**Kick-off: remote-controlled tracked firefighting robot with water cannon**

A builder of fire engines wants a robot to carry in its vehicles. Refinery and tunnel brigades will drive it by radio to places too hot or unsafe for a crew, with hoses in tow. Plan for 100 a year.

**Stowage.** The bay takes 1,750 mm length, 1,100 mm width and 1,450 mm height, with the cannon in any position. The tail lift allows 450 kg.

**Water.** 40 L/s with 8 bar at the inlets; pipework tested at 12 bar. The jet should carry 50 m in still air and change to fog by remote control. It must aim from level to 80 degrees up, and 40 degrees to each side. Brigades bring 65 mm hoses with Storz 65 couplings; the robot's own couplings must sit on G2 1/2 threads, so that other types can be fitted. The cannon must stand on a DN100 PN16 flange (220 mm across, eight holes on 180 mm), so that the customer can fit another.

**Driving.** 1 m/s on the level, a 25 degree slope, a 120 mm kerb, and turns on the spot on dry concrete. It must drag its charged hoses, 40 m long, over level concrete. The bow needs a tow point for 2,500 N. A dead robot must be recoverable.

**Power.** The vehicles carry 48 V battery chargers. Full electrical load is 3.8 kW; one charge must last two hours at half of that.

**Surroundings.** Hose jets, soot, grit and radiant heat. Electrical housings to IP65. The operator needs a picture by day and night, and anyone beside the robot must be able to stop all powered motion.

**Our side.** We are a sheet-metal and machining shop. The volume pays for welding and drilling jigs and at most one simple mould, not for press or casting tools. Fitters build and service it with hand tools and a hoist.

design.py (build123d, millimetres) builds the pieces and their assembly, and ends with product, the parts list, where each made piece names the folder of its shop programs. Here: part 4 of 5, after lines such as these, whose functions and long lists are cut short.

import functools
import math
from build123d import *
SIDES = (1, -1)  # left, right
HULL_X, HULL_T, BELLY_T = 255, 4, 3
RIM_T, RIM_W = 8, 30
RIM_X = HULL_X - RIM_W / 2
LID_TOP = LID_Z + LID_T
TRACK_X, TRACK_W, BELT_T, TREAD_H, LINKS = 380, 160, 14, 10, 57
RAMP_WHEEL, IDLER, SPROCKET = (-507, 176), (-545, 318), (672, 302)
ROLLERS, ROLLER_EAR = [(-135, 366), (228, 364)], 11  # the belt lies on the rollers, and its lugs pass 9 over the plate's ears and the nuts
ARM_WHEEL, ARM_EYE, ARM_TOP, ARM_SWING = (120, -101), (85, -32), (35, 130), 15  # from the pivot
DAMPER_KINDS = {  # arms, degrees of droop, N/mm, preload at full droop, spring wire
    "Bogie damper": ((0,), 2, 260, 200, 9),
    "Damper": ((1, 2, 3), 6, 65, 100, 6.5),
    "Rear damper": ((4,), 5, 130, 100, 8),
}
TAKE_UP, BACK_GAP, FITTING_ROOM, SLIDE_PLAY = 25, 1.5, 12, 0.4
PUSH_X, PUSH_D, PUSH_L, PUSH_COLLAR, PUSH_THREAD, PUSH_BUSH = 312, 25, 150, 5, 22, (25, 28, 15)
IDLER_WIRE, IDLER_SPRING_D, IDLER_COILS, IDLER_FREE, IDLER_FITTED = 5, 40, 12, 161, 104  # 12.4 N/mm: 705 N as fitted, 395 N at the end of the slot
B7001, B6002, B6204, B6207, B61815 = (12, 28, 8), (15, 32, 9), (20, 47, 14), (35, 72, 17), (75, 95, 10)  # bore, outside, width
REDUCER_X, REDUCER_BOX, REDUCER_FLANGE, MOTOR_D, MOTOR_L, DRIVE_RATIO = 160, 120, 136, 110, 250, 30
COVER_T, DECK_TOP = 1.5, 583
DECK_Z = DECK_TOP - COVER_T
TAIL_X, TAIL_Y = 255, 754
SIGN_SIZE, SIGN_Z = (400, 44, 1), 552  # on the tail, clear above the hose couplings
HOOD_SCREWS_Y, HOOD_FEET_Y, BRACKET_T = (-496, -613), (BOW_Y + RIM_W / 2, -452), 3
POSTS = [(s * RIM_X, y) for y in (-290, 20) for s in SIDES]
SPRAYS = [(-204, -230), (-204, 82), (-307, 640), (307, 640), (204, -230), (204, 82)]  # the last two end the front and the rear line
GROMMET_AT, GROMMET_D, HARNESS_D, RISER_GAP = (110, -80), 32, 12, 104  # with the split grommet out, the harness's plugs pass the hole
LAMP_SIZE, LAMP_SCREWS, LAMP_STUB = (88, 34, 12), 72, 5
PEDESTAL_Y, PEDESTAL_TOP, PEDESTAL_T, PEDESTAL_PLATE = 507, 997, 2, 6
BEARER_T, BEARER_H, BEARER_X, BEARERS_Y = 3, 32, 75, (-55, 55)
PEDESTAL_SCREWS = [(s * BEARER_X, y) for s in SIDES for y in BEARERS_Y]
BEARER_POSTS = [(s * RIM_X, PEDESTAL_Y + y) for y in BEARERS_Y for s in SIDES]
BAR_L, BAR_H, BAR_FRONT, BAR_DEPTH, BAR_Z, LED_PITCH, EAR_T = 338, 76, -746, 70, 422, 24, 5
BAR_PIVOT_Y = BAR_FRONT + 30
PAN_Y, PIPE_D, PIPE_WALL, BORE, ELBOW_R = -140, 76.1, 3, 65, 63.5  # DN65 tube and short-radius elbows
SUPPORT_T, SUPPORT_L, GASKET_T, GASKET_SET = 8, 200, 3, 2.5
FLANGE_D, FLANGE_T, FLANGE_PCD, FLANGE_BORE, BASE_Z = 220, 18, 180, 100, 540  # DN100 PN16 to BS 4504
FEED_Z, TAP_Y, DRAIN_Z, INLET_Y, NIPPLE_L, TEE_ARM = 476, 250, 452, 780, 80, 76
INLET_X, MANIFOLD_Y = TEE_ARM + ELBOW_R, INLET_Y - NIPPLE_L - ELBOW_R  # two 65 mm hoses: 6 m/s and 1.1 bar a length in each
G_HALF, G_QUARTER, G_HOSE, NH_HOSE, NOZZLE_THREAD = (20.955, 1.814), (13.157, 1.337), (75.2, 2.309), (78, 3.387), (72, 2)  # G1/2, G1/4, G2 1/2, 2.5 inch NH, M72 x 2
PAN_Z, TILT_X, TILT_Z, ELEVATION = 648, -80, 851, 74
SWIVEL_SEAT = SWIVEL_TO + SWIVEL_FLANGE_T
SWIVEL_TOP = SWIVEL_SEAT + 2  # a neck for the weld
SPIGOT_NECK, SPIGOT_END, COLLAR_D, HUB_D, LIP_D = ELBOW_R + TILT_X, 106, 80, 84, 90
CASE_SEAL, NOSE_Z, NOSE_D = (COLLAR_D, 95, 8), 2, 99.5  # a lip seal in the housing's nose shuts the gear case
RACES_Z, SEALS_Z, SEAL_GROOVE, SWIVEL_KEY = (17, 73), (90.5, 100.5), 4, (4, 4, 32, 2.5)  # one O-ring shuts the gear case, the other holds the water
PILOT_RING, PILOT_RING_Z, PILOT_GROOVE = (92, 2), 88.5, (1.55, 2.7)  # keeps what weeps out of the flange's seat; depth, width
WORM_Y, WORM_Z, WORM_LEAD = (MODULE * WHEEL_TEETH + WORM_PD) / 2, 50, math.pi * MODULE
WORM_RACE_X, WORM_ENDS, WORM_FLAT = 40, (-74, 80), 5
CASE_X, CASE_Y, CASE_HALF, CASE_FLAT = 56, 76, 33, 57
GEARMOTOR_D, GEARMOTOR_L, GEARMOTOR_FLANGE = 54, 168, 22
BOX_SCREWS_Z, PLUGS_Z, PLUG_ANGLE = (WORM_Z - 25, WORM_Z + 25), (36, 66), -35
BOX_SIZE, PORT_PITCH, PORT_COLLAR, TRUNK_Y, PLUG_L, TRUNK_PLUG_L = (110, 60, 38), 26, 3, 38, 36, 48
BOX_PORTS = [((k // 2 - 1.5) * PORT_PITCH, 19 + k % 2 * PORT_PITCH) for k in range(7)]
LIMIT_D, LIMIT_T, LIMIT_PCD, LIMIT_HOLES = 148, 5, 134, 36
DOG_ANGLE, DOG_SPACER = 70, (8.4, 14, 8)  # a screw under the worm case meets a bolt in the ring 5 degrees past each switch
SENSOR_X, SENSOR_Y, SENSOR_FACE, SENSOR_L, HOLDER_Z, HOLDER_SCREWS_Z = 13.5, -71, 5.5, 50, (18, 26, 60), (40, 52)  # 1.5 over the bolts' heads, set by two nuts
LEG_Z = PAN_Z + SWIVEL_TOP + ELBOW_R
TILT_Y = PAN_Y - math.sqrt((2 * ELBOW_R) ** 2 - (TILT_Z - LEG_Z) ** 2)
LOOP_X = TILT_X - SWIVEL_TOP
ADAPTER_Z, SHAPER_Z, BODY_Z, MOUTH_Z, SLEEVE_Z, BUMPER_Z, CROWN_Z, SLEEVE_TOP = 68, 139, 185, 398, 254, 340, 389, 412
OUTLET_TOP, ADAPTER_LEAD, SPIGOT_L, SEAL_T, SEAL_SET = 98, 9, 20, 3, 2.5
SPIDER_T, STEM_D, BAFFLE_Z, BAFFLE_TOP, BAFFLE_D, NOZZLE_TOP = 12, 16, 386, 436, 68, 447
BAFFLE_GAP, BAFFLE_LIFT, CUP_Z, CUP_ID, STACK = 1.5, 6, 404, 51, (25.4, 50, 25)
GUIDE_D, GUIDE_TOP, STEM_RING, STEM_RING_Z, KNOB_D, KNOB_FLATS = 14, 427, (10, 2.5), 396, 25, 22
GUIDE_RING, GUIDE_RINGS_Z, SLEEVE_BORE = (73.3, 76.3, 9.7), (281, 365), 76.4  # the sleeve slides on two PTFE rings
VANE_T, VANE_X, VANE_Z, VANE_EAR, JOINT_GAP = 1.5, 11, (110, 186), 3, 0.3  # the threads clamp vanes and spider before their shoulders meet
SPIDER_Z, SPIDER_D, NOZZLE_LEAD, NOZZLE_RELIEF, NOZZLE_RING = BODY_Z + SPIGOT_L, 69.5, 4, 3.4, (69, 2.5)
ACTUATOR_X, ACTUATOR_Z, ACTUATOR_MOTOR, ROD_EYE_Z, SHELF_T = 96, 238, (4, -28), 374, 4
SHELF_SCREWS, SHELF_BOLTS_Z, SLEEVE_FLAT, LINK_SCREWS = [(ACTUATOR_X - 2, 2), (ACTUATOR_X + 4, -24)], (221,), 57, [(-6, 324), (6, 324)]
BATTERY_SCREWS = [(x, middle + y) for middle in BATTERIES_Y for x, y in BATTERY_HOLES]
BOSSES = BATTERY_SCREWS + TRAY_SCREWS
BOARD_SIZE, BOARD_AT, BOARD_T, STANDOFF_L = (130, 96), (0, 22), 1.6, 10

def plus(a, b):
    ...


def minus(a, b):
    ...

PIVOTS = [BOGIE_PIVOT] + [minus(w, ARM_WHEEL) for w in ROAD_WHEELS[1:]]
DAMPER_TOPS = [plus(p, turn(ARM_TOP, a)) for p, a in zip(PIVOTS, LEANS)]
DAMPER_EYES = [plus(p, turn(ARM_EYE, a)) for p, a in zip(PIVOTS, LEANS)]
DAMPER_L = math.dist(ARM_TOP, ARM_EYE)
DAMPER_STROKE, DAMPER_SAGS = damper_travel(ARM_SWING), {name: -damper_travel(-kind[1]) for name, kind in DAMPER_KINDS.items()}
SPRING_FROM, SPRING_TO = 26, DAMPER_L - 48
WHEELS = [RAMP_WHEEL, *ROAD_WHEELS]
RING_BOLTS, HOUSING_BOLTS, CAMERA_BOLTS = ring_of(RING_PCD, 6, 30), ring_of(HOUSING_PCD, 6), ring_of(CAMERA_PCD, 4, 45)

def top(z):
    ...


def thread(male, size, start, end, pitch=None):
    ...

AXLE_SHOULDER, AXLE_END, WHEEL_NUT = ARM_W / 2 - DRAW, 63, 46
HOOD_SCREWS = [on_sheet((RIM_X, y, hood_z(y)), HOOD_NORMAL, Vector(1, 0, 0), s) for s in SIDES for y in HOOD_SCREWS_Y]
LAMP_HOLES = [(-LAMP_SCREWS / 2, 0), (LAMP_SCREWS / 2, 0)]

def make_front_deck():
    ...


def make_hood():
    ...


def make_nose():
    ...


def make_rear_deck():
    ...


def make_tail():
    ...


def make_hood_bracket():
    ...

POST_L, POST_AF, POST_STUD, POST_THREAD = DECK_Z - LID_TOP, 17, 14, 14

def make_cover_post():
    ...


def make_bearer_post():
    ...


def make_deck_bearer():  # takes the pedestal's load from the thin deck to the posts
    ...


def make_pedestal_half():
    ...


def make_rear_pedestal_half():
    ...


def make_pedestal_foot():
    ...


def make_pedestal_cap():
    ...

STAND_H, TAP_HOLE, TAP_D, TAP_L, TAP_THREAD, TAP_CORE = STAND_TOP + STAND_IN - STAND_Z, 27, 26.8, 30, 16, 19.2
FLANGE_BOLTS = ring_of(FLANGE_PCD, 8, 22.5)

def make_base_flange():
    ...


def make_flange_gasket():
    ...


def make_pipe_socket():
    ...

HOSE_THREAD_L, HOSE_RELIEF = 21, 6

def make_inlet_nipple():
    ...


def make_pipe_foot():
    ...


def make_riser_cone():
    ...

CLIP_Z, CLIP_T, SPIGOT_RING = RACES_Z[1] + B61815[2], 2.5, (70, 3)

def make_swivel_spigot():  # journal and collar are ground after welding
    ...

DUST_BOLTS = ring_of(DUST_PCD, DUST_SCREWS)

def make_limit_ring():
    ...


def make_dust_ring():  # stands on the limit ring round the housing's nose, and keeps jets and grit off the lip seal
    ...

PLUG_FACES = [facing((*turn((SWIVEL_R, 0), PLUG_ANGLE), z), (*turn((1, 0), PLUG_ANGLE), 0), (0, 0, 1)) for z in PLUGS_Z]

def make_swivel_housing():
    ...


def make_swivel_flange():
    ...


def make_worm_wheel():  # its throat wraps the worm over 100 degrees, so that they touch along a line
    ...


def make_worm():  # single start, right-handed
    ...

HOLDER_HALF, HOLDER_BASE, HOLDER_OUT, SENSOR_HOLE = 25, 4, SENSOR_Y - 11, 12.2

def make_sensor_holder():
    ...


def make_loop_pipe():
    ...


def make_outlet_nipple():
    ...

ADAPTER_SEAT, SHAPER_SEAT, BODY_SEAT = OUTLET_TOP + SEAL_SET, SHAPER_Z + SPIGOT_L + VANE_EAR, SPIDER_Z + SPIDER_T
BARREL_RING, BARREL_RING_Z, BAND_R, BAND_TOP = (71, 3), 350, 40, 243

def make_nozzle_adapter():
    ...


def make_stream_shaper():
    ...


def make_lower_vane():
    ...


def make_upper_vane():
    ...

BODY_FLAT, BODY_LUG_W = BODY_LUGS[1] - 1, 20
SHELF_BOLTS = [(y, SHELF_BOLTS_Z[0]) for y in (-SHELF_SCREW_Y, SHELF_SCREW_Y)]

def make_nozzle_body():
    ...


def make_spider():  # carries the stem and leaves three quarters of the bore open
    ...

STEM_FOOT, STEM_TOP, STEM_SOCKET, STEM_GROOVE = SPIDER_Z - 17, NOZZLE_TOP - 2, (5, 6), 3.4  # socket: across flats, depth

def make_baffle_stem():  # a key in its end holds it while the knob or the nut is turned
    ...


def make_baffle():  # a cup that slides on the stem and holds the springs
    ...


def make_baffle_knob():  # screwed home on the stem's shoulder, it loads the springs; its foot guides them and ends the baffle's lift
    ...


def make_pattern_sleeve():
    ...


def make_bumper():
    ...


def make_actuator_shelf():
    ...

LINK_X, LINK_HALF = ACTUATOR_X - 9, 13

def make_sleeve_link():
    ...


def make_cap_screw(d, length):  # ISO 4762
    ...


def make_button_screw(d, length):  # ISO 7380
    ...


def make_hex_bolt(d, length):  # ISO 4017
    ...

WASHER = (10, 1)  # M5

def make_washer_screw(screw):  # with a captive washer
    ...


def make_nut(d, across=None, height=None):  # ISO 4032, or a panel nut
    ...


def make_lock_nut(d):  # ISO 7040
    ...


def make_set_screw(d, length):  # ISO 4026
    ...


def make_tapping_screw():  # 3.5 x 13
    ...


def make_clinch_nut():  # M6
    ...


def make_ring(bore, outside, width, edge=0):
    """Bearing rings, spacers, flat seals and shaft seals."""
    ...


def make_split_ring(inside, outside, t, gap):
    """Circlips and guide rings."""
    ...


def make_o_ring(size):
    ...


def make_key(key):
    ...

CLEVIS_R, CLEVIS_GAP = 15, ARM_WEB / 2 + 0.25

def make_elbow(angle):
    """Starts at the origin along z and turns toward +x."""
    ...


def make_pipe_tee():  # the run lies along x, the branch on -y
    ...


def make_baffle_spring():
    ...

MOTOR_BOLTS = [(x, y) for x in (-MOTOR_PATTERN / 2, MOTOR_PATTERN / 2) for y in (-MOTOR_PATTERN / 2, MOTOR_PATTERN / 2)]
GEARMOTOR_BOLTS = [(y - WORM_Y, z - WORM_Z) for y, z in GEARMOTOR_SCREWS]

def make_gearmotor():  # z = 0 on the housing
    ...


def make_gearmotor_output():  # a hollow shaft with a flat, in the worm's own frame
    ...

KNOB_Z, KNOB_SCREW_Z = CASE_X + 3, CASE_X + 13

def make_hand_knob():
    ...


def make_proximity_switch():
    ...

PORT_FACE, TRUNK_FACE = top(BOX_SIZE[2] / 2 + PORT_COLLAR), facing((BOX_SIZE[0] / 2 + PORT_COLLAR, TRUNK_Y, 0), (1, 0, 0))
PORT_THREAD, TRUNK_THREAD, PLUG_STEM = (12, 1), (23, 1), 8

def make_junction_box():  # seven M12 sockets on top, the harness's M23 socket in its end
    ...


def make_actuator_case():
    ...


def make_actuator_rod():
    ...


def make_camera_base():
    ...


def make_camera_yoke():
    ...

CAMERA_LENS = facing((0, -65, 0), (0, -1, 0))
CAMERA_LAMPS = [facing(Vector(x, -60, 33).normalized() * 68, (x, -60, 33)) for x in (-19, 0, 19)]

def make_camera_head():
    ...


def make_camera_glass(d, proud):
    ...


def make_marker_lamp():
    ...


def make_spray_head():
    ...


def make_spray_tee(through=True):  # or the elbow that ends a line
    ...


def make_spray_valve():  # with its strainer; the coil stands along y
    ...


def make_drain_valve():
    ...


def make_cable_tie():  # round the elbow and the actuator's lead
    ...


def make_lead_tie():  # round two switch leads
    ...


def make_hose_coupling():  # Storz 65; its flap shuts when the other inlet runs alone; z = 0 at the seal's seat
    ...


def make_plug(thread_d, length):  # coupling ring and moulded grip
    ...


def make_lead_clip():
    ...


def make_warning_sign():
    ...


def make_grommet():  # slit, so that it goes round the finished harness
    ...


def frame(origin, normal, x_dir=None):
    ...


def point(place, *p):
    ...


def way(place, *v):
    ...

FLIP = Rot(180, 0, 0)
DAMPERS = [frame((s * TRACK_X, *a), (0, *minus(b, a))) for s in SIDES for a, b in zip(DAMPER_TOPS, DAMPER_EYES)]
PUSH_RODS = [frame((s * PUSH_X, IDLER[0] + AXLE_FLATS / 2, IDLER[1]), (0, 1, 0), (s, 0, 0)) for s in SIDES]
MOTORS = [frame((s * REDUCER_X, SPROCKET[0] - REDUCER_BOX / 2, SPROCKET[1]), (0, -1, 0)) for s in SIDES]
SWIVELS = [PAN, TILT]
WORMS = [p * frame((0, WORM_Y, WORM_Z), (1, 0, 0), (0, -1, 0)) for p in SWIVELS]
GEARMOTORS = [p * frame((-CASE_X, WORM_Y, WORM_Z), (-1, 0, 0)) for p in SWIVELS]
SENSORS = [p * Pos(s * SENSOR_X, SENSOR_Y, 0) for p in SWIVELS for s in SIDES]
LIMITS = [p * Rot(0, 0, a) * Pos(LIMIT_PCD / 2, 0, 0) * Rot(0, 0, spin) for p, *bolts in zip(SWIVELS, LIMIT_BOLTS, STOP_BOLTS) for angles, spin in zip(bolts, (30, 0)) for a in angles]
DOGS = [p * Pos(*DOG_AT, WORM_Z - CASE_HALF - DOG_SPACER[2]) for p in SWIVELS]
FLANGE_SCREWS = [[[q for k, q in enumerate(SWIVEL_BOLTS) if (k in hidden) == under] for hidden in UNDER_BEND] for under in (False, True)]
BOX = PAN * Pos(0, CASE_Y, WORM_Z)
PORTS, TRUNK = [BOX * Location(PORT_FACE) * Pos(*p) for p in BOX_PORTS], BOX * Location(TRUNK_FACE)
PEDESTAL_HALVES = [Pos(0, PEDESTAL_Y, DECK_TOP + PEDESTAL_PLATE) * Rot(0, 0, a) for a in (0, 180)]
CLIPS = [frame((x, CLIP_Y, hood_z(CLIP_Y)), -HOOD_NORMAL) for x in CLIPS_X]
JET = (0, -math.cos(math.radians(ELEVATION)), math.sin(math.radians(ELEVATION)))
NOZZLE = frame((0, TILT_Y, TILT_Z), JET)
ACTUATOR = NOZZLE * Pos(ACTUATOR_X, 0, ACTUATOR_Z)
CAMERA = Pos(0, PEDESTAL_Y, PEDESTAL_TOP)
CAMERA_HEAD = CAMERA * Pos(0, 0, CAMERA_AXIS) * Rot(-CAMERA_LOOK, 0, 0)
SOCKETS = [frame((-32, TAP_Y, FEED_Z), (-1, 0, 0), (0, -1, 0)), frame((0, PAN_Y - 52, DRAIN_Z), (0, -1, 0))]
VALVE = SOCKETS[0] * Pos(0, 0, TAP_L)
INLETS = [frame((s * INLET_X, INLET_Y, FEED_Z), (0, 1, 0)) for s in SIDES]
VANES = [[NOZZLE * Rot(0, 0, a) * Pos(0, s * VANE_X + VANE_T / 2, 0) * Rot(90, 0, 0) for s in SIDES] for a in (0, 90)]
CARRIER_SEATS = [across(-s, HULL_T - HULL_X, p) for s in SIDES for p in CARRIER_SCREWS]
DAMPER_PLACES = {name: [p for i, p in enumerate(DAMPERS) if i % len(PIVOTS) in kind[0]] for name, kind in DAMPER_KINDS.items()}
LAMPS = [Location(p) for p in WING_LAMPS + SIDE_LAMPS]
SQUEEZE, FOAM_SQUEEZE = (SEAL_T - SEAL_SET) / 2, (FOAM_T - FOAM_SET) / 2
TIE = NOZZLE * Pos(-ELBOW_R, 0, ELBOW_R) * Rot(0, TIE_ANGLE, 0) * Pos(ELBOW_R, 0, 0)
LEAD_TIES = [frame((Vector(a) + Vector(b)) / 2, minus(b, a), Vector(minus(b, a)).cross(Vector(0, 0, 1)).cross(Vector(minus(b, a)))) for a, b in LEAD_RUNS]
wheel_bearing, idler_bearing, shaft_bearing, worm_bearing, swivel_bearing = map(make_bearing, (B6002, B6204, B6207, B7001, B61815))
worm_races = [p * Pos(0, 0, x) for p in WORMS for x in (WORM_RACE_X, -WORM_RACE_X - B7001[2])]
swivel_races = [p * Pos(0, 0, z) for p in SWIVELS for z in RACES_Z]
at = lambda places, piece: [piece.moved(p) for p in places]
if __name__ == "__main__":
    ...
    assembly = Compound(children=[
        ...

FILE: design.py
        Location() * make_pipe_foot(),  # Pipe foot-1
        *at(SOCKETS, make_pipe_socket()),  # Pipe socket
        VALVE * make_spray_valve(),  # Spray valve-1
        SOCKETS[1] * Pos(0, 0, TAP_L) * make_drain_valve(),  # Drain valve-1
        Pos(0, MANIFOLD_Y, FEED_Z) * make_pipe_tee(),  # Inlet tee-1
        *at([frame((s * TEE_ARM, MANIFOLD_Y, FEED_Z), (s, 0, 0)) for s in SIDES], make_elbow(90)),  # Inlet elbow
        *at([p * Pos(0, 0, -NIPPLE_L) for p in INLETS], make_inlet_nipple()),  # Inlet nipple
        *at([p * Pos(0, 0, -SQUEEZE) for p in INLETS], make_ring(BORE + 1, 74, SEAL_T)),  # Inlet seal
        *at(INLETS, make_hose_coupling()),  # Hose coupling
        Pos(0, PAN_Y, BASE_Z - GASKET_T + SQUEEZE) * make_flange_gasket(),  # Flange gasket-1
        Pos(0, PAN_Y, BASE_Z) * make_base_flange(),  # Base flange-1
        *at([Pos(x, PAN_Y + y, BASE_Z + FLANGE_T) for x, y in FLANGE_BOLTS], make_hex_bolt(16, 40)),  # Flange bolt
        Pos(0, PAN_Y, BASE_Z + FLANGE_T) * make_riser_cone(),  # Riser cone-1

        *at(SWIVELS, make_swivel_spigot()),  # Swivel spigot
        *at([p * Pos(0, 0, -LIMIT_T) for p in SWIVELS], make_limit_ring()),  # Limit ring
        *at(LIMITS, make_hex_bolt(6, 14)),  # Limit bolt
        *at([p * Pos(0, 0, -LIMIT_T) * FLIP for p in LIMITS], make_lock_nut(6)),  # Limit nut
        *at(SWIVELS, make_dust_ring()),  # Dust ring
        *at([p * Pos(*q, -LIMIT_T) * FLIP for p in SWIVELS for q in DUST_BOLTS], make_hex_bolt(4, 12)),  # Dust ring screw
        *at([p * Pos(0, 0, NOSE_Z) for p in SWIVELS], make_ring(*CASE_SEAL)),  # Case seal
        *at(DOGS, make_ring(*DOG_SPACER)),  # Stop spacer
        *at([p * FLIP for p in DOGS], make_cap_screw(8, 20)),  # Stop screw
        *at(SWIVELS, make_swivel_housing()),  # Swivel housing
        *at([p * Location(f) for p in SWIVELS for f in PLUG_FACES], make_set_screw(8, 8)),  # Grease plug
        *at(swivel_races, swivel_bearing[0]),  # Swivel bearing inner
        *at(swivel_races, swivel_bearing[1]),  # Swivel bearing outer
        *at([p * frame((B61815[0] / 2 - SWIVEL_KEY[3], 0, WORM_Z), (1, 0, 0), (0, 0, 1)) for p in SWIVELS], make_key(SWIVEL_KEY)),  # Wheel key
        *at([p * Pos(0, 0, WORM_Z) for p in SWIVELS], make_worm_wheel()),  # Worm wheel
        *at([p * Pos(0, 0, CLIP_Z) for p in SWIVELS], make_split_ring(72, HUB_D, CLIP_T, 8)),  # Circlip
        *at([p * Pos(0, 0, z + SEAL_GROOVE / 2) for p in SWIVELS for z in SEALS_Z], make_o_ring(SPIGOT_RING)),  # Swivel seal
        *at([p * Pos(0, 0, PILOT_RING_Z + PILOT_GROOVE[1] / 2) for p in SWIVELS], make_o_ring(PILOT_RING)),  # Pilot seal
        *at(SWIVELS, make_swivel_flange()),  # Swivel flange
        *at([p * Pos(*q, SWIVEL_SEAT) for p, places in zip(SWIVELS, FLANGE_SCREWS[0]) for q in places], make_washer_screw(make_cap_screw(5, 16))),  # Swivel screw
        *at([p * Pos(*q, SWIVEL_SEAT) for p, places in zip(SWIVELS, FLANGE_SCREWS[1]) for q in places], make_washer_screw(make_hex_bolt(5, 16))),  # Swivel bolt
        *at(WORMS, make_worm()),  # Worm
        *at(worm_races, worm_bearing[0]),  # Worm bearing inner
        *at(worm_races, worm_bearing[1]),  # Worm bearing outer
        *at([p * Pos(0, 0, CASE_X - 7) for p in WORMS], make_ring(B7001[0], 22, 7)),  # Worm seal
        *at(WORMS, make_hand_knob()),  # Hand knob
        *at([p * frame((WORM_FLAT + 5, 0, KNOB_SCREW_Z), (1, 0, 0)) for p in WORMS], make_set_screw(4, 5)),  # Knob screw
        GEARMOTORS[0] * make_gearmotor(),  # Pan motor-1
        WORMS[0] * make_gearmotor_output(),  # Pan motor output-1

        GEARMOTORS[1] * make_gearmotor(),  # Tilt motor-1
        WORMS[1] * make_gearmotor_output(),  # Tilt motor output-1
        *at([p * Pos(*q, GEARMOTOR_FLANGE) for p in GEARMOTORS for q in GEARMOTOR_BOLTS], make_cap_screw(5, 30)),  # Gearmotor screw
        *at(SWIVELS, make_sensor_holder()),  # Sensor holder
        *at([p * frame((0, -CASE_FLAT - HOLDER_BASE, z), (0, -1, 0)) for p in SWIVELS for z in HOLDER_SCREWS_Z], make_button_screw(4, 8)),  # Holder screw
        *at([p * Pos(0, 0, SENSOR_FACE) for p in SENSORS], make_proximity_switch()),  # Proximity switch
        *at([p * Pos(0, 0, z) for p in SENSORS for z in (HOLDER_Z[0] - 4, HOLDER_Z[1])], make_nut(12, 17, 4)),  # Sensor nut
        BOX * make_junction_box(),  # Junction box-1
        *at(PORTS, make_plug(PORT_THREAD[0], PLUG_L)),  # Lead plug
        TRUNK * make_plug(TRUNK_THREAD[0], TRUNK_PLUG_L),  # Harness plug-1
        *at([BOX * frame((0, 3, z - WORM_Z), (0, 1, 0)) for z in BOX_SCREWS_Z], make_cap_screw(4, 10)),  # Box screw
        *at([frame((0, PAN_Y, PAN_Z + SWIVEL_TOP), (0, 0, 1), (-1, 0, 0)), frame((-ELBOW_R, TILT_Y, TILT_Z), (1, 0, 0), JET)], make_elbow(90)),  # Elbow
        frame((-ELBOW_R, PAN_Y, LEG_Z), (-1, 0, 0)) * make_loop_pipe(),  # Loop pipe-1
        frame((LOOP_X, PAN_Y, LEG_Z), (-1, 0, 0), (0, TILT_Y - PAN_Y, TILT_Z - LEG_Z)) * make_elbow(180),  # Return bend-1
        NOZZLE * Pos(0, 0, ELBOW_R) * make_outlet_nipple(),  # Outlet nipple-1

        NOZZLE * Pos(0, 0, OUTLET_TOP - SQUEEZE) * make_ring(BORE + 1, 78, SEAL_T),  # Outlet seal-1
        NOZZLE * Rot(0, 0, 25) * make_nozzle_adapter(),  # Nozzle adapter-1
        *at([NOZZLE * Pos(0, 0, z + (NOZZLE_RELIEF - JOINT_GAP) / 2) for z in (SHAPER_Z, BODY_Z)], make_o_ring(NOZZLE_RING)),  # Nozzle seal
        NOZZLE * Rot(0, 0, 45) * make_stream_shaper(),  # Stream shaper-1
        *at(VANES[0], make_lower_vane()),  # Lower vane
        *at(VANES[1], make_upper_vane()),  # Upper vane
        NOZZLE * make_nozzle_body(),  # Nozzle body-1
        NOZZLE * Pos(0, 0, SPIDER_Z) * make_spider(),  # Spider-1
        NOZZLE * make_baffle_stem(),  # Baffle stem-1
        NOZZLE * Pos(0, 0, SPIDER_Z) * FLIP * make_lock_nut(12),  # Stem nut-1
        NOZZLE * Pos(0, 0, STEM_RING_Z + STEM_GROOVE / 2) * make_o_ring(STEM_RING),  # Stem seal-1
        NOZZLE * Pos(0, 0, CUP_Z) * make_baffle_spring(),  # Baffle spring-1
        NOZZLE * make_baffle(),  # Baffle-1
        NOZZLE * make_baffle_knob(),  # Baffle knob-1
        NOZZLE * Pos(0, 0, BARREL_RING_Z + 2) * make_o_ring(BARREL_RING),  # Sleeve seal-1
        *at([NOZZLE * Pos(0, 0, z) for z in GUIDE_RINGS_Z], make_split_ring(*GUIDE_RING, 2)),  # Guide ring
        NOZZLE * make_pattern_sleeve(),  # Pattern sleeve-1
        NOZZLE * Pos(0, 0, BUMPER_Z) * make_bumper(),  # Bumper-1
        NOZZLE * make_actuator_shelf(),  # Actuator shelf-1
        *at([NOZZLE * frame((BODY_FLAT + SHELF_T, *p), (1, 0, 0)) for p in SHELF_BOLTS], make_cap_screw(5, 10)),  # Shelf screw
        ACTUATOR * make_actuator_case(),  # Actuator case-1
        ACTUATOR * make_actuator_rod(),  # Actuator rod-1
        *at([NOZZLE * Pos(*p, ACTUATOR_Z - SHELF_T) * FLIP for p in SHELF_SCREWS], make_cap_screw(4, 12)),  # Actuator screw
        NOZZLE * make_sleeve_link(),  # Sleeve link-1
        *at([NOZZLE * frame((LINK_X - 15, *p), (1, 0, 0)) for p in LINK_SCREWS], make_cap_screw(5, 25)),  # Link screw
        NOZZLE * frame((ACTUATOR_X + 7, 0, ROD_EYE_Z), (1, 0, 0)) * make_button_screw(6, 25),  # Rod screw-1
        TIE * make_cable_tie(),  # Cable tie-1
        *at(LEAD_TIES, make_lead_tie()),  # Lead tie

        *at([Pos(s * RIM_X, 0, 0) for s in SIDES], make_hood_bracket()),  # Hood bracket
        *at([Location(p) * Pos(0, 0, -COVER_T - BRACKET_T) * FLIP for p in HOOD_SCREWS], make_clinch_nut()),  # Clinch nut
        *at([Pos(*p, LID_TOP) for p in POSTS], make_cover_post()),  # Cover post
        *at([Pos(*p, LID_TOP) for p in BEARER_POSTS], make_bearer_post()),  # Bearer post
        *at([Pos(0, PEDESTAL_Y + y, DECK_Z) for y in BEARERS_Y], make_deck_bearer()),  # Deck bearer
        Location() * make_front_deck(),  # Front deck-1
        Location() * make_hood(),  # Hood-1
        Location() * make_nose(),  # Nose-1
        Location() * make_rear_deck(),  # Rear deck-1
        Location() * make_tail(),  # Tail-1
        frame((0, TAIL_Y + COVER_T, SIGN_Z), (0, 1, 0)) * make_warning_sign(),  # Warning sign-1
        *at([*map(Location, HOOD_SCREWS), *(Pos(*p, DECK_TOP) for p in POSTS + BEARER_POSTS)], make_button_screw(6, 12)),  # Cover screw
        *at(LAMPS, make_marker_lamp()),  # Marker lamp
        *at(CLIPS, make_lead_clip()),  # Lead clip
        *at([p * Pos(*q, LAMP_SIZE[2] - 4) for p in LAMPS for q in LAMP_HOLES], make_tapping_screw()),  # Lamp screw
        *at([Pos(*p, DECK_TOP) for p in SPRAYS], make_spray_head()),  # Spray head
        *at([Pos(*p, DECK_Z) for p in SPRAYS[:4]], make_spray_tee()),  # Spray tee
        *at([Pos(*p, DECK_Z) * Rot(0, 0, a) for p, a in zip(SPRAYS[4:], (0, 180))], make_spray_tee(through=False)),  # Spray elbow
        Pos(*GROMMET_AT, DECK_TOP) * make_grommet(),  # Grommet-1
        Pos(0, PEDESTAL_Y, DECK_TOP) * make_pedestal_foot(),  # Pedestal foot-1
        PEDESTAL_HALVES[0] * make_pedestal_half(),  # Pedestal half-1
        PEDESTAL_HALVES[1] * make_rear_pedestal_half(),  # Rear pedestal half-1
        Pos(0, PEDESTAL_Y, PEDESTAL_TOP - PEDESTAL_PLATE) * make_pedestal_cap(),  # Pedestal cap-1
        *at([Pos(x, PEDESTAL_Y + y, DECK_Z - BEARER_T) * FLIP for x, y in PEDESTAL_SCREWS], make_cap_screw(6, 12)),  # Pedestal screw
        CAMERA * make_camera_base(),  # Camera base-1
        CAMERA * make_camera_yoke(),  # Camera yoke-1
        CAMERA_HEAD * make_camera_head(),  # Camera head-1
        CAMERA_HEAD * Location(CAMERA_LENS) * make_camera_glass(42, 2),  # Camera lens-1
        *at([CAMERA_HEAD * Location(p) for p in CAMERA_LAMPS], make_camera_glass(13, 2.5)),  # Camera window
        *at([CAMERA * Pos(*p, -PEDESTAL_PLATE) * FLIP for p in CAMERA_BOLTS], make_cap_screw(6, 16)),  # Camera screw
    ])

    # ------------------------------------------------------------ what the pieces are

    RED, BLACK, STEEL, INOX, ALLOY = "#c8121e paint", "#151617 paint", "mild steel S235", "stainless steel 304", "aluminium 6061-T6"
    S355, SHEET, ANODISED, DARK = "structural steel S355", "steel DC01", "#17191b anodised aluminium", "#161718 plastic"

    def made(names, material, finish, **more):
        return {n: {"folder": n.lower().replace(" ", "_"), "material": material, "finish": finish, **more} for n in names.split(", ")}

    def bought(names, sold_as, finish=None, grams=None, **more):
        return {n: {"bought": sold_as, **({"finish": finish} if finish else {}), **({"grams": grams} if grams else {}), **more} for n in names.split(", ")}

    def taps(size, plane, points, depth):
        return [thread(False, size, point(Location(plane), *p, 0), point(Location(plane), *p, -depth)) for p in points]

    def stud(size, length):
        return [thread(True, size, 0, -length)]

    REDUCER = "right-angle hypoid reducer 30:1, hollow output 35, 300 N m"
    MOTOR = "brushless motor 48 V 1.5 kW 3000 rpm IP65 with encoder and 24 V spring-applied brake 8 N m"
    COIL_OVERS = {name: f"coil-over damper {DAMPER_L + DAMPER_SAGS[name]:.0f} mm, stroke {DAMPER_STROKE + DAMPER_SAGS[name]:.0f}, spring {rate} N/mm preloaded to {preload} N"
                  for name, (_, _, rate, preload, _) in DAMPER_KINDS.items()}
    PTZ, LIGHT = "pan and tilt ball camera 12 V 25 W IP66, with steppers and slip ring", "LED light bar 24 V 72 W, 2 x 12 LEDs, IP67"
    LINEAR, ALARM = "linear actuator 24 V 30 W, 500 N, 8 mm/s, stroke 25, self-locking, with end switches", "running alarm 24 V 3 W IP67"
    GEARMOTOR = "planetary gear motor 24 V 80 W 3000 rpm, %s:1, hollow output 12, IP67"
    THRUST, ELBOW = "angular contact ball bearing 7001, 12 x 28 x 8", "butt-weld elbow 90 deg, short radius, 76.1 x 3, EN 10253-4"
    WHEEL_BEARING, IDLER_BEARING = "sealed ball bearing 6002-2RS, 15 x 32 x 9", "sealed ball bearing 6204-2RS, 20 x 47 x 14"
    EPDM, M16, M20, M22, M25 = {"material": "rubber EPDM"}, (16, 1.5), (20, 1.5), (22, 1.5), (25, 1.5)
    pieces = {
        **made("Floor boss, Tow socket, Tow gusset, Light ear, Lid, Hatch frame, Hood bracket, Jack lug, Spring lug, Idler slider", STEEL, BLACK),
        **made("Rim", STEEL, BLACK, threads=taps(8, top(RIM_T), POSTS + BEARER_POSTS, RIM_T)),
        **made("Belly, Hull side, Bow beam, Carrier plate, Outer plate, Deck bearer", S355, BLACK),
        **made("Cross pin", INOX, BLACK), **made("Roller pin", S355, BLACK),
        **made("Pin sleeve", S355, "zinc steel"),
        **made("End washer", STEEL, "zinc steel"),
        **made("Wheel tube, Roller tube, Idler tube", S355, "steel"),
        **made("Cover post", STEEL, "zinc steel", threads=[thread(True, 8, -3, -POST_STUD), thread(False, 6, POST_L, POST_L - POST_THREAD)]),
        **made("Bearer post", STEEL, "zinc steel", threads=[thread(True, 8, -3, -POST_STUD), thread(False, 6, POST_L - BEARER_T, POST_L - BEARER_T - POST_THREAD)]),
        **made("Wheel axle", "steel C45", "zinc steel", threads=[thread(True, 12, s * (WHEEL_NUT - 1), s * AXLE_END) for s in SIDES]),
        **made("Idler axle, Sprocket shaft, Sprocket hub", "steel C45", "zinc steel"),
        **made("Bearing housing", "steel C45", BLACK),
        **made("Idler shoe", "phosphor bronze", "bronze"), **made("Idler spring", "spring steel", BLACK),
        **made("Push rod", INOX, "stainless steel"),
        **made("Sprocket ring", "wear steel 450 HB", BLACK),
        **made("Bogie, Trailing arm, Sensor holder", ALLOY, ANODISED),
        **made("Road wheel, Ramp wheel, Carrier roller, Idler hub, Idler disc, Guide disc", ALLOY, "aluminium"),
        **made("Tray, Hatch", "aluminium 5052-H32", "aluminium"),
        **made("Flange gasket", "rubber EPDM", "black rubber"),
        **made("Lid gasket, Hatch gasket", "foam", "black rubber"),  # closed-cell EPDM
        **made("Controller board", "FR4", "green"),
        **made("Front deck, Hood, Nose, Rear deck, Tail, Pedestal half, Rear pedestal half", SHEET, RED),
        **made("Skirt, Skirt rim, Skirt spar, Skirt rib, Actuator shelf", S355, RED),
        **made("Pedestal foot, Pedestal cap", STEEL, RED),
        **made("Skirt cup", STEEL, RED, inside=BLACK),
        **made("Support plate, Stand tube, Stand flange, Feed stub, Feed pipe, Pipe foot, Pipe socket, Inlet nipple, Spider, Lower vane, Upper vane, Seal sleeve", INOX, "stainless steel"),
        **made("Base flange, Riser cone, Swivel spigot, Limit ring, Swivel flange, Loop pipe", INOX, RED),
        **made("Outlet nipple", INOX, RED, threads=[thread(True, NH_HOSE, OUTLET_TOP - ELBOW_R - HOSE_THREAD_L, OUTLET_TOP - ELBOW_R)]),
        **made("Swivel housing, Sleeve link", ALLOY, RED),
        **made("Dust ring", "acetal (POM)", DARK),
        **made("Worm", "alloy steel 42CrMo4", "steel"),
        **made("Nozzle adapter", ALLOY, ANODISED, threads=[thread(False, NH_HOSE, ADAPTER_Z + ADAPTER_LEAD, ADAPTER_SEAT - 10), thread(True, NOZZLE_THREAD, SHAPER_Z + NOZZLE_RELIEF, SHAPER_Z + SPIGOT_L)]),
        **made("Stream shaper", ALLOY, ANODISED, threads=[thread(False, NOZZLE_THREAD, SHAPER_Z + NOZZLE_LEAD, SHAPER_SEAT - 6), thread(True, NOZZLE_THREAD, BODY_Z + NOZZLE_RELIEF, BODY_Z + SPIGOT_L)]),
        **made("Nozzle body", ALLOY, ANODISED, threads=[thread(False, NOZZLE_THREAD, BODY_Z + NOZZLE_LEAD, SPIDER_Z - 6)]),
        **made("Pattern sleeve, Baffle", ALLOY, ANODISED),
        **made("Baffle knob", ALLOY, ANODISED, threads=[thread(False, 10, GUIDE_TOP, NOZZLE_TOP)]),
        **made("Baffle stem", INOX, "stainless steel", threads=[thread(True, 10, GUIDE_TOP + 3, STEM_TOP), thread(True, 12, BODY_SEAT - 6, STEM_FOOT)]),
        **made("Bumper", "rubber EPDM", "black rubber"),

        **bought("Board screw", "ISO4762 M3x6"), **bought("Unit screw, Box screw", "ISO4762 M4x10"), **bought("Actuator screw", "ISO4762 M4x12", "stainless steel"),
        **bought("Shelf screw", "ISO4762 M5x10", "stainless steel"), **bought("Dust ring screw", "ISO4017 M4x12", "stainless steel"), **bought("Stop screw", "ISO4762 M8x20", "stainless steel"),
        **bought("Swivel screw", "cap screw M5 x 16 with captive washer", "stainless steel", 4.7, material=INOX, threads=stud(5, 16 - WASHER[1])),
        **bought("Swivel bolt", "hexagon screw M5 x 16 with captive washer", "stainless steel", 4.4, material=INOX, threads=stud(5, 16 - WASHER[1])),
        **bought("Link screw", "ISO4762 M5x25", "stainless steel"), **bought("Gearmotor screw", "ISO4762 M5x30", "stainless steel"),
        **bought("Lid screw, Pedestal screw", "ISO4762 M6x12"), **bought("Bracket screw, Camera screw, Hatch screw", "ISO4762 M6x16"),
        **bought("Skirt screw", "ISO4762 M6x16", "blackened steel"), **bought("Guide screw", "ISO4762 M6x20", "stainless steel"), **bought("Motor screw", "ISO4762 M6x25"),
        **bought("Carrier screw, Battery screw", "ISO4762 M8x14"), **bought("Tray screw, Light screw", "ISO4762 M8x16"),
        **bought("Support screw", "ISO4762 M8x20"), **bought("Housing screw", "ISO4762 M8x30"), **bought("Ring screw", "ISO4762 M8x40"), **bought("Push rod screw", "ISO4017 M10x40"),
        **bought("Holder screw", "ISO7380 M4x8", "stainless steel"), **bought("Cover screw", "ISO7380 M6x12", "#7a0c12 paint"), **bought("Rod screw", "ISO7380 M6x25", "stainless steel"),
        **bought("Limit bolt", "ISO4017 M6x14", "zinc steel"), **bought("Tow bolt", "ISO4017 M10x30"), **bought("Outer jack screw", "ISO4017 M10x60"),
        **bought("Inner jack screw", "ISO4017 M10x70"), **bought("End bolt", "ISO4017 M12x30"), **bought("Flange bolt", "ISO4017 M16x40", "stainless steel"),
        **bought("Knob screw", "ISO4026 M4x5"), **bought("Grease plug", "ISO4026 M8x8", "stainless steel"), **bought("Lamp screw", "TAPPING 3.5x13", "stainless steel"),
        **bought("Limit nut", "ISO7040 M6", "zinc steel"), **bought("Jam nut", "ISO4032 M10"), **bought("Idler nut", "ISO7040 M16"),
        **bought("Pin nut, Wheel nut", "ISO7040 M12"), **bought("Stem nut", "ISO7040 M12", "stainless steel"), **bought("Clinch nut", "CLINCH M6"),
        **bought("Wheel bearing inner", WHEEL_BEARING, "steel", 10, material="bearing steel 100Cr6"), **bought("Wheel bearing outer", WHEEL_BEARING, "steel", 20, material="bearing steel 100Cr6"),
        **bought("Idler bearing inner", IDLER_BEARING, "steel", 36, material="bearing steel 100Cr6"), **bought("Idler bearing outer", IDLER_BEARING, "steel", 70, material="bearing steel 100Cr6"),
        **bought("Worm wheel", "throated worm wheel, module 1.5, 60 teeth, for a single-start right-hand worm of 18, CuSn12, bored 75 with keyway", "bronze", 590, material="phosphor bronze"),
        **bought("Worm bearing inner", THRUST, "steel", 7, material="bearing steel 100Cr6"), **bought("Worm bearing outer", THRUST, "steel", 16, material="bearing steel 100Cr6"),
        **bought("Shaft bearing inner, Shaft bearing outer", "sealed ball bearing 6207, 35 x 72 x 17", "steel", 145, material="bearing steel 100Cr6"),
        **bought("Swivel bearing inner, Swivel bearing outer", "sealed four-point thin section ball bearing 75 x 95 x 10", "steel", 75, material="bearing steel 100Cr6"),
        **bought("Swivel seal", "ORING 70x3", material="rubber NBR"), **bought("Sleeve seal", "ORING 71x3", material="rubber NBR"),  # both run in grease
        **bought("Shaft seal", "rotary shaft seal 45 x 62 x 8, double lip", "black rubber", 22, material="rubber NBR"),
        **bought("Case seal", "rotary shaft seal 80 x 95 x 8, double lip, stainless spring", "black rubber", 26, material="rubber NBR"),
        **bought("Pilot seal", "ORING 92x2", material="rubber NBR"),
        **bought("Housing seal", "ORING 132x2.5", material="rubber NBR"), **bought("Keyway seal", "ORING 35x2", material="rubber NBR"), **bought("Stem seal", "ORING 10x2.5", material="rubber NBR"),
        **bought("Bonded seal", "self-centring bonded seal washer M8, 8.7 x 14 x 1", "zinc steel", 0.6, material="steel"),
        **bought("Guide ring", "PTFE guide ring 9.7 x 1.5, split", "#8a6d4b plastic", 7, material="PTFE", flexible=True),
        **bought("Eye bush", "wrapped PTFE-lined bronze bush 10 x 12 x 12", "bronze", 3, material="phosphor bronze"),
        **bought("Push rod bush", "wrapped PTFE-lined bronze bush 25 x 28 x 15", "bronze", 15, material="phosphor bronze"),
        **bought("Baffle spring", "stack of 10 disc springs DIN 2093 C 50 in series, stainless, free length 28.5, 700 N at 25 and 1,320 N at 19", "stainless steel", 143, material="stainless spring steel 301"),
        **bought("Worm seal", "rotary shaft seal 12 x 22 x 7", "black rubber", 4, material="rubber NBR"),
        **bought("Inlet seal", "flat hose seal 66 x 74 x 3", "black rubber", 3, **EPDM), **bought("Outlet seal", "flat hose seal 66 x 78 x 3", "black rubber", 5, **EPDM),
        **bought("Nozzle seal", "ORING 69x2.5", **EPDM), **bought("Grommet", "split rubber grommet 32 x 12, 1.5 mm panel", "black rubber", 6, **EPDM),
        **bought("Arm bush", "flanged sintered bush 18 x 24 x 18, flange 30 x 3", "bronze", 28, material="sintered bronze"),
        **bought("Roller spacer", "spacer ring 15 x 20 x 3", "steel", 3, material="steel"),
        **bought("Gasket stop", "spacer ring 8.4 x 14 x 2", "zinc steel", 1.5, material="steel"), **bought("Stop spacer", "spacer ring 8.4 x 14 x 8", "stainless steel", 6, material=INOX),
        **bought("Cable tie", "cable tie 4.8 x 300, weatherproof", DARK, 2, material="PA6", flexible=True),
        **bought("Lead tie", "cable tie 2.5 x 100, weatherproof", DARK, 0.2, material="PA6", flexible=True),
        **bought("Lead clip", "self-adhesive cable clip 19 x 19 for 4 mm cable", DARK, 1, material="PA6"),
        **bought("Warning sign", "printed aluminium sign 400 x 44 x 1, self-adhesive: 'JET PUSHES ROBOT BACK - KEEP OUT FROM BEHIND. On wet steel or oil start the jet at 45 degrees up, and lower it only as far as the tracks hold'",
                 "#e5b300 paint", 47, material="aluminium"),
        **bought("Drive key", "parallel key DIN6885 A 10 x 8 x 70", "steel", 42, material="steel C45"), **bought("Wheel key", "parallel key DIN6885 A 4 x 4 x 32", "steel", 4, material="steel C45"),
        **bought("Circlip", "shaft circlip DIN 471 75 x 2.5", "blackened steel", 25, material="spring steel", flexible=True),
        **bought("Bore circlip", "bore circlip DIN 472 72 x 2.5", "blackened steel", 18, material="spring steel", flexible=True),
        **bought("Damper pin", "shoulder screw 10 x 22, M8", "stainless steel", 26, material="stainless steel 420", threads=[thread(True, 8, -CLEVIS_R - CLEVIS_GAP, -31)]),
        **bought("Standoff", "hexagon standoff M3 x 10, male-female", "brass", 2, material="brass", threads=stud(3, 6) + [thread(False, 3, STANDOFF_L, 3)]),
        **bought("Sensor nut", "panel nut M12 x 1", "chrome", 4, material="brass", threads=[thread(False, (12, 1), 0, 4)]),
        **bought("Stud nut", "panel nut M16 x 1.5", "chrome", 5, material="brass", threads=[thread(False, M16, 0, 5)]),
        **bought("Gland nut", "panel nut M20 x 1.5", "chrome", 7, material="brass", threads=[thread(False, M20, 0, 5)]),
        **bought("Panel nut", "panel nut M22 x 1.5", "chrome", 9, material="brass", threads=[thread(False, M22, 0, 5)]),
        **bought("Gland", "brass cable gland M20 x 1.5 with long entry thread, IP68", "chrome", 35, material="brass", threads=stud(M20, 11)),
        **bought("Lid socket", "keyed circular panel socket M20 x 1.5 with its plug, 6 poles, 5 A, IP67", "chrome", 55, material="brass", threads=stud(M20, 11)),
        **bought("Aerial socket", "coaxial bulkhead socket M16 x 1.5 with its plug, 50 ohm, IP67", "chrome", 45, material="brass", threads=stud(M16, 11)),
        **bought("Monitor socket", "keyed circular panel socket M25 x 1.5 with its plug, 4 poles of 15 A and 8 of 5 A, IP67", "chrome", 130, material="brass", threads=stud(M25, 11)),
        **bought("Monitor socket nut", "panel nut M25 x 1.5", "chrome", 11, material="brass", threads=[thread(False, M25, 0, 5)]),
        **bought("Harness plug", "keyed circular plug M23 x 1, 4 poles of 15 A and 8 of 5 A, IP67", DARK, 80, threads=stud(TRUNK_THREAD, PLUG_STEM)),
        **bought("Lead plug", "keyed circular plug M12 x 1, T-coded, 12 A, IP67", DARK, 15, threads=stud(PORT_THREAD, PLUG_STEM)),
        **bought("Elbow", ELBOW, RED, 540, material=INOX), **bought("Inlet elbow", ELBOW, "stainless steel", 540, material=INOX),
        **bought("Inlet tee", "butt-weld equal tee 76.1 x 3, EN 10253-4", "stainless steel", 980, material=INOX),
        **bought("Return bend", "butt-weld return bend 180 deg, short radius, 76.1 x 3, EN 10253-4", RED, 1080, material=INOX),
        **bought("Hose coupling", "Storz 65 inlet coupling with non-return flap, 2.5 inch BSP female", "aluminium", 450, material="aluminium", threads=[thread(False, G_HOSE, -20, 0)]),
        **bought("Vent", "membrane pressure vent M16 x 1.5, IP68", DARK, 8, threads=stud(M16, 12)),
        **bought("Drain valve", "automatic drain valve G1/2, shuts above 0.5 bar", "brass", 90, material="brass", threads=stud(G_HALF, 12)),
        **bought("Spray valve", "solenoid water valve 24 V 8 W, G1/2, with strainer and two 8 mm outlets", "brass", 450, material="brass", threads=stud(G_HALF, 12)),
        **bought("Spray head", "spray nozzle G1/4", "stainless steel", 45, material=INOX, threads=stud(G_QUARTER, 11)),
        **bought("Spray tee", "push-in tee for 8 mm tube, G1/4 female", "chrome", 40, material="brass", threads=[thread(False, G_QUARTER, 0, -11)]),
        **bought("Spray elbow", "push-in elbow for 8 mm tube, G1/4 female", "chrome", 32, material="brass", threads=[thread(False, G_QUARTER, 0, -11)]),
        **bought("Track", "rubber track 160 x 58.3 x 57 links, 3,322 long, lugs tapered from 32 to 8, aramid cord, flame-retardant", "#1b1d1e rubber", 15000, material="rubber NR"),
        **{n: piece for name, unit in COIL_OVERS.items() for n, piece in {
            **bought(f"{name} body", unit, BLACK, 220), **bought(f"{name} spring", unit, "#202124 paint", round(5.5 * DAMPER_KINDS[name][4] ** 2, -1), material="spring steel"),
            **bought(f"{name} rod", unit, "steel", 180, threads=[thread(False, 8, (-CLEVIS_GAP, 0, DAMPER_L), (-CLEVIS_R, 0, DAMPER_L))])}.items()},
        **bought("Reducer case", REDUCER, "grey paint", 6500, threads=taps(8, top(HULL_X - HULL_T), HOUSING_BOLTS, 16) + taps(6, Plane.YZ.offset(REDUCER_BOX / 2), [plus((0, REDUCER_X), p) for p in MOTOR_BOLTS], 16)),
        **bought("Reducer output", REDUCER, "steel", 1050), **bought("Reducer input", REDUCER, "steel", 90),
        **bought("Track motor", MOTOR, BLACK, 6500), **bought("Track motor rotor", MOTOR, "steel", 2000),
        **bought("Pan motor", GEARMOTOR % 12.5, "#101113 paint", 1300), **bought("Pan motor output", GEARMOTOR % 12.5, "steel", 40),
        **bought("Tilt motor", GEARMOTOR % 30, "#101113 paint", 1400), **bought("Tilt motor output", GEARMOTOR % 30, "steel", 40),
        **bought("Hand knob", "star knob 44, bore 12, with set screw hole", DARK, 30, threads=[thread(False, 4, (10.5, 0, KNOB_SCREW_Z), (6, 0, KNOB_SCREW_Z))]),
        **bought("Proximity switch", "inductive proximity switch M12 x 1, 24 V, 4 mm, IP67", "chrome", 30, threads=[thread(True, (12, 1), 0, SENSOR_L - 8)]),
        **bought("Junction box", "distribution box 24 V, 7 keyed M12 ports of 12 A, 25 A in all, M23 trunk socket, IP67", DARK, 320,
                 threads=taps(PORT_THREAD, PORT_FACE, BOX_PORTS, PLUG_STEM + 2) + taps(TRUNK_THREAD, TRUNK_FACE, [(0, 0)], PLUG_STEM + 2)),
        **bought("Actuator case", LINEAR, "aluminium", 420, threads=taps(4, top(9), [minus(p, (ACTUATOR_X, 0)) for p in SHELF_SCREWS], 9)), **bought("Actuator rod", LINEAR, "aluminium", 60),
        **bought("Camera base", PTZ, "#eceef2 paint", 900, threads=taps(6, top(12), CAMERA_BOLTS, 12)), **bought("Camera yoke", PTZ, "#eceef2 paint", 1100),
        **bought("Camera head", PTZ, "#e2e6ee paint", 950), **bought("Camera lens", PTZ, "#0b0d1a plastic", 15), **bought("Camera window", PTZ, "#1a2030 plastic", 2),
        **bought("Light bar", LIGHT, BLACK, 1300, threads=[thread(False, 8, (s * BAR_L / 2, 0, BAR_FRONT - BAR_PIVOT_Y), (s * (BAR_L / 2 - 14), 0, BAR_FRONT - BAR_PIVOT_Y)) for s in SIDES]),
        **bought("Light reflector", LIGHT, "chrome", 60), **bought("Light lens", LIGHT, "clear", 35, material="PC"),
        **bought("Marker lamp", "LED marker lamp 24 V 3 W IP67", "#f2eeee plastic", 35, material="PC"),
        **bought("Alarm", ALARM, "#b01820 plastic", 90, threads=stud(M16, 12)), **bought("Alarm face", ALARM, "white plastic", 3),
        **bought("Stop button", "emergency stop button 22 mm, 40 mm head, 2 NC, IP67", "red plastic", 70, threads=stud(M22, 14)),
        **bought("Isolator", "battery isolator switch 48 V 150 A, IP67", "red plastic", 200, threads=stud(M22, 14)),
        **bought("Charge socket", "keyed charge socket 58 V 30 A with cap, IP67", DARK, 40, threads=stud(M22, 14)),
        **bought("Brake release socket", "keyed socket 24 V 5 A with cap and blocking diodes, IP67", "yellow plastic", 40, threads=stud(M22, 14)),
        **bought("Aerial", "stud-mount whip aerial 433 MHz and 1.4 GHz, IP67", DARK, 50, threads=stud(M16, 12)),
        **bought("Battery", "LiFePO4 battery pack 48 V 45 Ah, 90 A, for parallel use, with protection board and thermistors", "#2c3e66 paint", 21000),
        **bought("Track driver", "brushless motor driver 48 V 60 A peak, CAN, encoder input and 24 V brake output", "aluminium", 900),
        **bought("Contactor", "DC contactor 48 V 150 A, 24 V coil, with precharge", DARK, 450), **bought("Fuse block", "fuse block 58 V with minus bar: 100 A main, 30 A charge, 15 A and 5 A branch fuses", DARK, 260),
        **bought("Monitor driver", "three-channel DC motor driver 24 V, 10 A a channel with current limits set to 7 A for pan, 5 A for tilt and 2 A for the nozzle and stall cut-out, CAN, four limit inputs", "aluminium", 420),
        **bought("Monitor relay, Camera relay", "power relay 24 V 40 A, 24 V coil with diode", DARK, 90),
        **bought("Converter 24 V", "DC converter 48 V to 24 V 25 A, with two fused outputs", "aluminium", 450), **bought("Converter 12 V", "DC converter 48 V to 12 V 5 A", "aluminium", 300),
        **bought("Data radio", "data radio receiver 12 V 3 W, 433 MHz", "aluminium", 110), **bought("Video radio", "video transmitter 12 V 8 W, 1.4 GHz", "aluminium", 140),
    }

    # ------------------------------------------------------------ bodies, joints and order, from the hull outward

    bodies, joins, joints, stops, loops, couples, springs, drives, order = {"frame": []}, [], [], [], [], [], [], [], []
    X, Y, Z = [1, 0, 0], [0, 1, 0], [0, 0, 1]
    back = lambda v: [-a for a in v]

    def copies(name, count, group=0):
        """The names of a piece's copies, in the group-th run of that many."""
        return [f"{name}-{group * count + k + 1}" for k in range(count)]

    def one(name, index=0):
        return f"{name}-{index + 1}"

    def join(kind, first, others):
        joins.extend([first, other, kind] for other in ([others] if isinstance(others, str) else others))

    def put(names, toward=None, travel=None, **more):
        return {"put": [names] if isinstance(names, str) else names, **({"from": toward, "travel": travel} if toward else {}), **more}

    def group(name, steps, toward=None, travel=None, **more):
        return [{"group": name, "steps": steps}, put("@" + name, toward, travel, **more)]

    def hinge(name, on, moves, centre, axis, **more):
        bodies[name] = moves
        joints.append({"name": name, "type": "hinge", "on": on, "moves": name, "at": list(centre), "axis": axis, **more})

    def bearing(name, index, shaft, seat, fit="press"):
        """Both rings: pressed on their shaft, and pressed into their seat or set there in retaining compound."""
        rings = [one(name + " inner", index), one(name + " outer", index)]
        join("press", rings[0], shaft)
        join(fit, rings[1], seat)
        return rings

    def sealed(screws, first, toward, **way_in):
        """Screws that go in with a bonded seal on them."""
        return [step for k, screw in enumerate(screws) for step in group(screw.lower(), [put(screw), put(one("Bonded seal", first + k), back(toward), 32)], **way_in)]

    # Screws with no lock nut are set in medium thread locker; those that enter the hull, the sprockets' end bolts and the G1/4 and G1/2 threads in thread sealant.
    # The swivels' flanges and motors are bedded in flange sealant.
    # Hull: MAG-welded all round, then coated
    join("weld", "Belly-1", copies("Hull side", 2) + copies("Floor boss", len(BOSSES)) + copies("Light ear", 2) + ["Rim-1", "Tow socket-1", "Tow gusset-1"])
    join("weld", "Rim-1", copies("Hull side", 2))
    join("weld", "Bow beam-1", ["Belly-1", *copies("Hull side", 2)])
    join("weld", "Tow socket-1", "Tow gusset-1")
    order += [put("Belly-1"), put(copies("Floor boss", len(BOSSES)), Z, 300), put("Hull side-1", X, 30), put("Hull side-2", back(X), 30), put("Bow beam-1", Z, 150), put("Rim-1", Z, 30),
              put("Tow socket-1", back(Y), 30), put("Tow gusset-1", back(Y), 100), put(copies("Light ear", 2), back(Y), 100), put("Jam nut-5", Z, 20), put("Tow bolt-1", Z, 40)]

    for n, (s, side) in enumerate(zip(SIDES, ("left", "right"))):
        out, x, track, drive = [s, 0, 0], s * TRACK_X, one("Track", n), f"{side} sprocket"
        faces = (X, back(X))
        pins, roller_pins, lugs = copies("Cross pin", 10, n), copies("Roller pin", 2, n), copies("Jack lug", 2, n)
        join("weld", one("Carrier plate", n), pins + roller_pins + [lugs[0], one("Spring lug", n)])  # with the outer plate on the pins and a mandrel in the spring lug as their jig
        join("weld", one("Outer plate", n), lugs[1])
        join("weld", one("Skirt", n), [*copies("Skirt cup", 5, n), one("Skirt rim", n), one("Skirt spar", n), *copies("Skirt rib", 4, n)])  # spar and ribs in stitches
        join("weld", one("Skirt spar", n), copies("Skirt rib", 4, n) + copies("Skirt cup", 5, n)[:3])
        order += group(f"{side} carrier", [put(one("Carrier plate", n)), put(pins + roller_pins + lugs[:1], out, 30), put(one("Spring lug", n), out, 30)], out, 60)
        order += [*sealed(copies("Carrier screw", 8, n), 8 * n, back(out), path=[[-s * 60, 0, 0], [0, 0, 200]])]

        # Track drive
        shaft, housing, hub = one("Sprocket shaft", n), one("Bearing housing", n), one("Sprocket hub", n)
        races = [bearing("Shaft bearing", 2 * n + k, shaft, housing) for k in range(2)]
        keys, rings, guides = (copies(p, 2, n) for p in ("Drive key", "Sprocket ring", "Guide disc"))
        sleeve = [one("Keyway seal", n), one("Seal sleeve", n)]
        join("press", housing, one("Shaft seal", n))
        join("snap", housing, one("Bore circlip", n))
        hinge(drive, "frame", [shaft, hub, *sleeve, races[0][0], races[1][0], *keys, *guides, *rings, *copies("Ring screw", 12, n), one("End washer", n), one("End bolt", n), one("Reducer output", n)], (x, *SPROCKET), X)
        hinge(f"{side} rotor", "frame", [one("Track motor rotor", n), one("Reducer input", n)], point(MOTORS[n], 0, 0, 0), Y)
        couples.append({"follows": f"{side} rotor", "drive": drive, "ratio": s * DRIVE_RATIO, "between": [one("Reducer input", n), one("Reducer output", n)], "unit": True})
        drives.append({"joint": drive, "by": [one("Track motor", n), one("Track motor rotor", n)], "rated": 129, "peak": 215, "speed": 600, "brake": True})  # at 36 A and at the driver's 60 A
        order += [put([one("Reducer case", n), one("Reducer output", n), one("Reducer input", n)], path=[[-s * 40, -40, 0], [0, 0, 250]])]
        order += group(f"{side} final drive", [put(housing), put(one("Shaft seal", n), out, 20),
                                               *group(f"{side} shaft", [put(shaft), put(races[0], back(out), 120), put(races[1], out, 180), *[put(c, out, 160) for c in sleeve], put(keys, Y, 20)], back(out), 240),
                                               put(one("Bore circlip", n), back(out), 100), put(one("Housing seal", n), back(out), 150)], out, 160)
        order += [*sealed(copies("Housing screw", 6, n), len(CARRIER_SEATS) + 6 * n, out, path=[[s * 40, 0, 0]]), put([one("Track motor", n), one("Track motor rotor", n)], path=[[0, -40, 0], [0, 0, 250]]),
                  put(copies("Motor screw", 4, n), path=[[0, -300, 0], [0, 0, 250]])]

        # Sprung arms, each with its damper and wheels
        wheel = 6 * n
        for k, (pivot, upper, lower) in enumerate(zip(PIVOTS, DAMPER_TOPS, DAMPER_EYES)):
            i, name = 5 * n + k, f"{side} arm {k + 1}"
            arm = one("Trailing arm", 4 * n + k - 1) if k else one("Bogie", n)
            unit = next(u for u, kind in DAMPER_KINDS.items() if k in kind[0])
            index, swing = DAMPER_PLACES[unit].index(DAMPERS[i]), [-DAMPER_KINDS[unit][1], ARM_SWING]
            bushes, damper = [*copies("Arm bush", 2, i), one("Eye bush", i)], [one(f"{unit} {p}", index) for p in ("body", "rod", "spring")]
            join("press", arm, bushes)
            hinge(name, "frame", [arm, *bushes], (x, *pivot), X, range=swing)
            hinge(f"{name} damper", "frame", [damper[0], damper[2]], (x, *upper), X, range=[-10, 10])
            bodies[f"{name} rod"] = [damper[1], one("Damper pin", i)]
            joints.append({"name": f"{name} rod", "type": "slide", "on": f"{name} damper", "moves": f"{name} rod", "at": [x, *lower], "axis": way(DAMPERS[i], 0, 0, -1), "range": [-DAMPER_SAGS[unit], DAMPER_STROKE]})
            loops.append({"between": [f"{name} rod", name], "at": [x, *lower], "axis": X})
            stops += [{"joint": name, "at": end, "between": damper[:2]} for end in swing]
            springs.append({"copy": damper[2], "from": [f"{name} damper", point(DAMPERS[i], 0, 0, SPRING_FROM)], "to": [f"{name} rod", point(DAMPERS[i], 0, 0, SPRING_TO)]})
            steps = [put(arm), *[put(b, f, 20) for b, f in zip(bushes, (*faces, X))], put(damper, way(DAMPERS[i], 0, 0, -1), 60), put(one("Damper pin", i), X, 35)]
            for w in (k + 1,) if k else (0, 1):
                axle, nuts = one("Wheel axle", wheel + w), copies("Wheel nut", 2, wheel + w)
                discs = copies("Road wheel", 2, 5 * n + w - 1) if w else copies("Ramp wheel", 2, n)
                races = [bearing("Wheel bearing", 2 * (wheel + w) + e, axle, arm) for e in range(2)]
                bodies[name] += [r[1] for r in races]
                hinge(f"{side} wheel {w + 1}", name, [axle, *discs, *nuts, one("Wheel tube", wheel + w), *[r[0] for r in races]], (x, *WHEELS[w]), X)
                couples.append({"follows": f"{side} wheel {w + 1}", "drive": drive, "between": [discs[0], rings[0]], "belt": track})
                steps += [put(races[0], X, 15), put(axle, back(X), 100), put(one("Wheel tube", wheel + w), back(X), 80), put(races[1], back(X), 60)]
                steps += [step for e, f in enumerate(faces) for step in (put(discs[e], f, 50), put(nuts[e], f, 20))]
            order += group(name, steps, out, 160)

        for k, centre in enumerate(ROLLERS):
            i, name = 2 * n + k, f"{side} roller {k + 1}"
            roller = one("Carrier roller", i)
            races = [bearing("Wheel bearing", 24 + 2 * i + e, roller_pins[k], roller) for e in range(2)]
            hinge(name, "frame", [roller, *[r[1] for r in races]], (x, *centre), X)
            couples.append({"follows": name, "drive": drive, "between": [roller, rings[0]], "belt": track})
            order += group(name, [put(roller), put(races[0], X, 15), put(one("Roller tube", i), back(X), 80), put(races[1], back(X), 15)], out, 130)

        idler, axle, discs = one("Idler hub", n), one("Idler axle", n), copies("Idler disc", 2, n)
        races = [bearing("Idler bearing", 2 * n + e, axle, idler) for e in range(2)]
        join("glue", idler, discs)  # retaining compound: a press fit would close the bearing seats; the lugs push each disc onto its shoulder
        tensioner, shoes, rod, spring = f"{side} tensioner", copies("Idler shoe", 2, n), one("Push rod", n), one("Idler spring", n)
        join("press", axle, shoes[0])
        join("press", one("Spring lug", n), one("Push rod bush", n))
        bodies[tensioner] = [axle, *shoes, rod, *[r[0] for r in races], *copies("Guide screw", 2, n), *(one(p, n) for p in ("Push rod screw", "Idler tube", "Idler slider", "Idler nut"))]
        joints.append({"name": tensioner, "type": "slide", "on": "frame", "moves": tensioner, "at": [x, *IDLER], "axis": back(Y), "range": [-BACK_GAP, TAKE_UP]})
        stops += [{"joint": tensioner, "at": -BACK_GAP, "between": [axle, one("Inner jack screw", n)]}, {"joint": tensioner, "at": TAKE_UP, "between": [shoes[1], one("Outer plate", n)]}]
        springs.append({"copy": spring, "from": [tensioner, point(PUSH_RODS[n], 0, 0, PUSH_COLLAR)], "to": ["frame", point(PUSH_RODS[n], 0, 0, PUSH_COLLAR + IDLER_FITTED)]})
        hinge(f"{side} idler", tensioner, [idler, *discs, *[r[1] for r in races]], (x, *IDLER), X)
        couples.append({"follows": f"{side} idler", "drive": drive, "between": [discs[0], rings[0]], "belt": track})
        order += [put(one("Push rod bush", n), path=[[0, 17, 0], [0, 0, 70]])]
        order += group(f"{side} push rod", [put(rod), put(spring, Y, 150)], back(Y), 160)  # a clamp over collar and lug holds the spring until the track is on
        order += group(f"{side} idler", [put(idler), *[put(d, f, 20) for d, f in zip(discs, faces)], put(races[0], X, 20), put(one("Idler tube", n), back(X), 80), put(races[1], back(X), 20),
                                         put(axle, back(out), 140), put(shoes[0], back(out), 15)],
                       path=[[s * 8, 0, 0], [0, -160, 160]])
        order += [put(one("Jam nut", 2 * n), Z, 60), put(one("Inner jack screw", n), path=[[0, 56, 0], [0, 0, 120]])]
        order += [put(one("Push rod screw", n), back(Y), 45), put([*copies("Pin sleeve", 10, n), *copies("Roller spacer", 2, n), shoes[1]], out, 60)]
        order += group(f"{side} outer plate", [put(one("Outer plate", n)), put(lugs[1], out, 20)], out, 50)
        order += [put(copies("Pin nut", 12, n), out, 25), put(one("Idler slider", n), out, 40), put([one("Idler nut", n), *copies("Guide screw", 2, n)], out, 25),
                  put(one("Jam nut", 2 * n + 1), Y, 12), put(one("Outer jack screw", n), Y, 65)]
        order += group(drive, [put(hub), *[step for e, f in enumerate(faces) for step in (put(guides[e], f, 50), put(rings[e], f, 50), put(copies("Ring screw", 6, 2 * n + e), f, 45))]], out, 160)
        order += [put(one("End washer", n), out, 10), put(one("End bolt", n), out, 35)]
        order += [put(track, in_place="wound")]  # an endless band: with the end arms strapped up and the idler drawn back it has 60 of slack, and is worked on over the turning idler
        order += group(f"{side} skirt", [put(one("Skirt", n)), put(one("Skirt rim", n), back(out), 10), put(copies("Skirt cup", 5, n), back(out), 10),
                                         put(one("Skirt spar", n), back(out), 50), put(copies("Skirt rib", 4, n), back(out), 50)], out, 50)
        order += [put(copies("Skirt screw", 5, n), out, 55)]

    # Electrics and lid
    order += [put(copies("Battery", 2), Z, 260), put(copies("Battery screw", len(BATTERY_SCREWS)), Z, 20)]
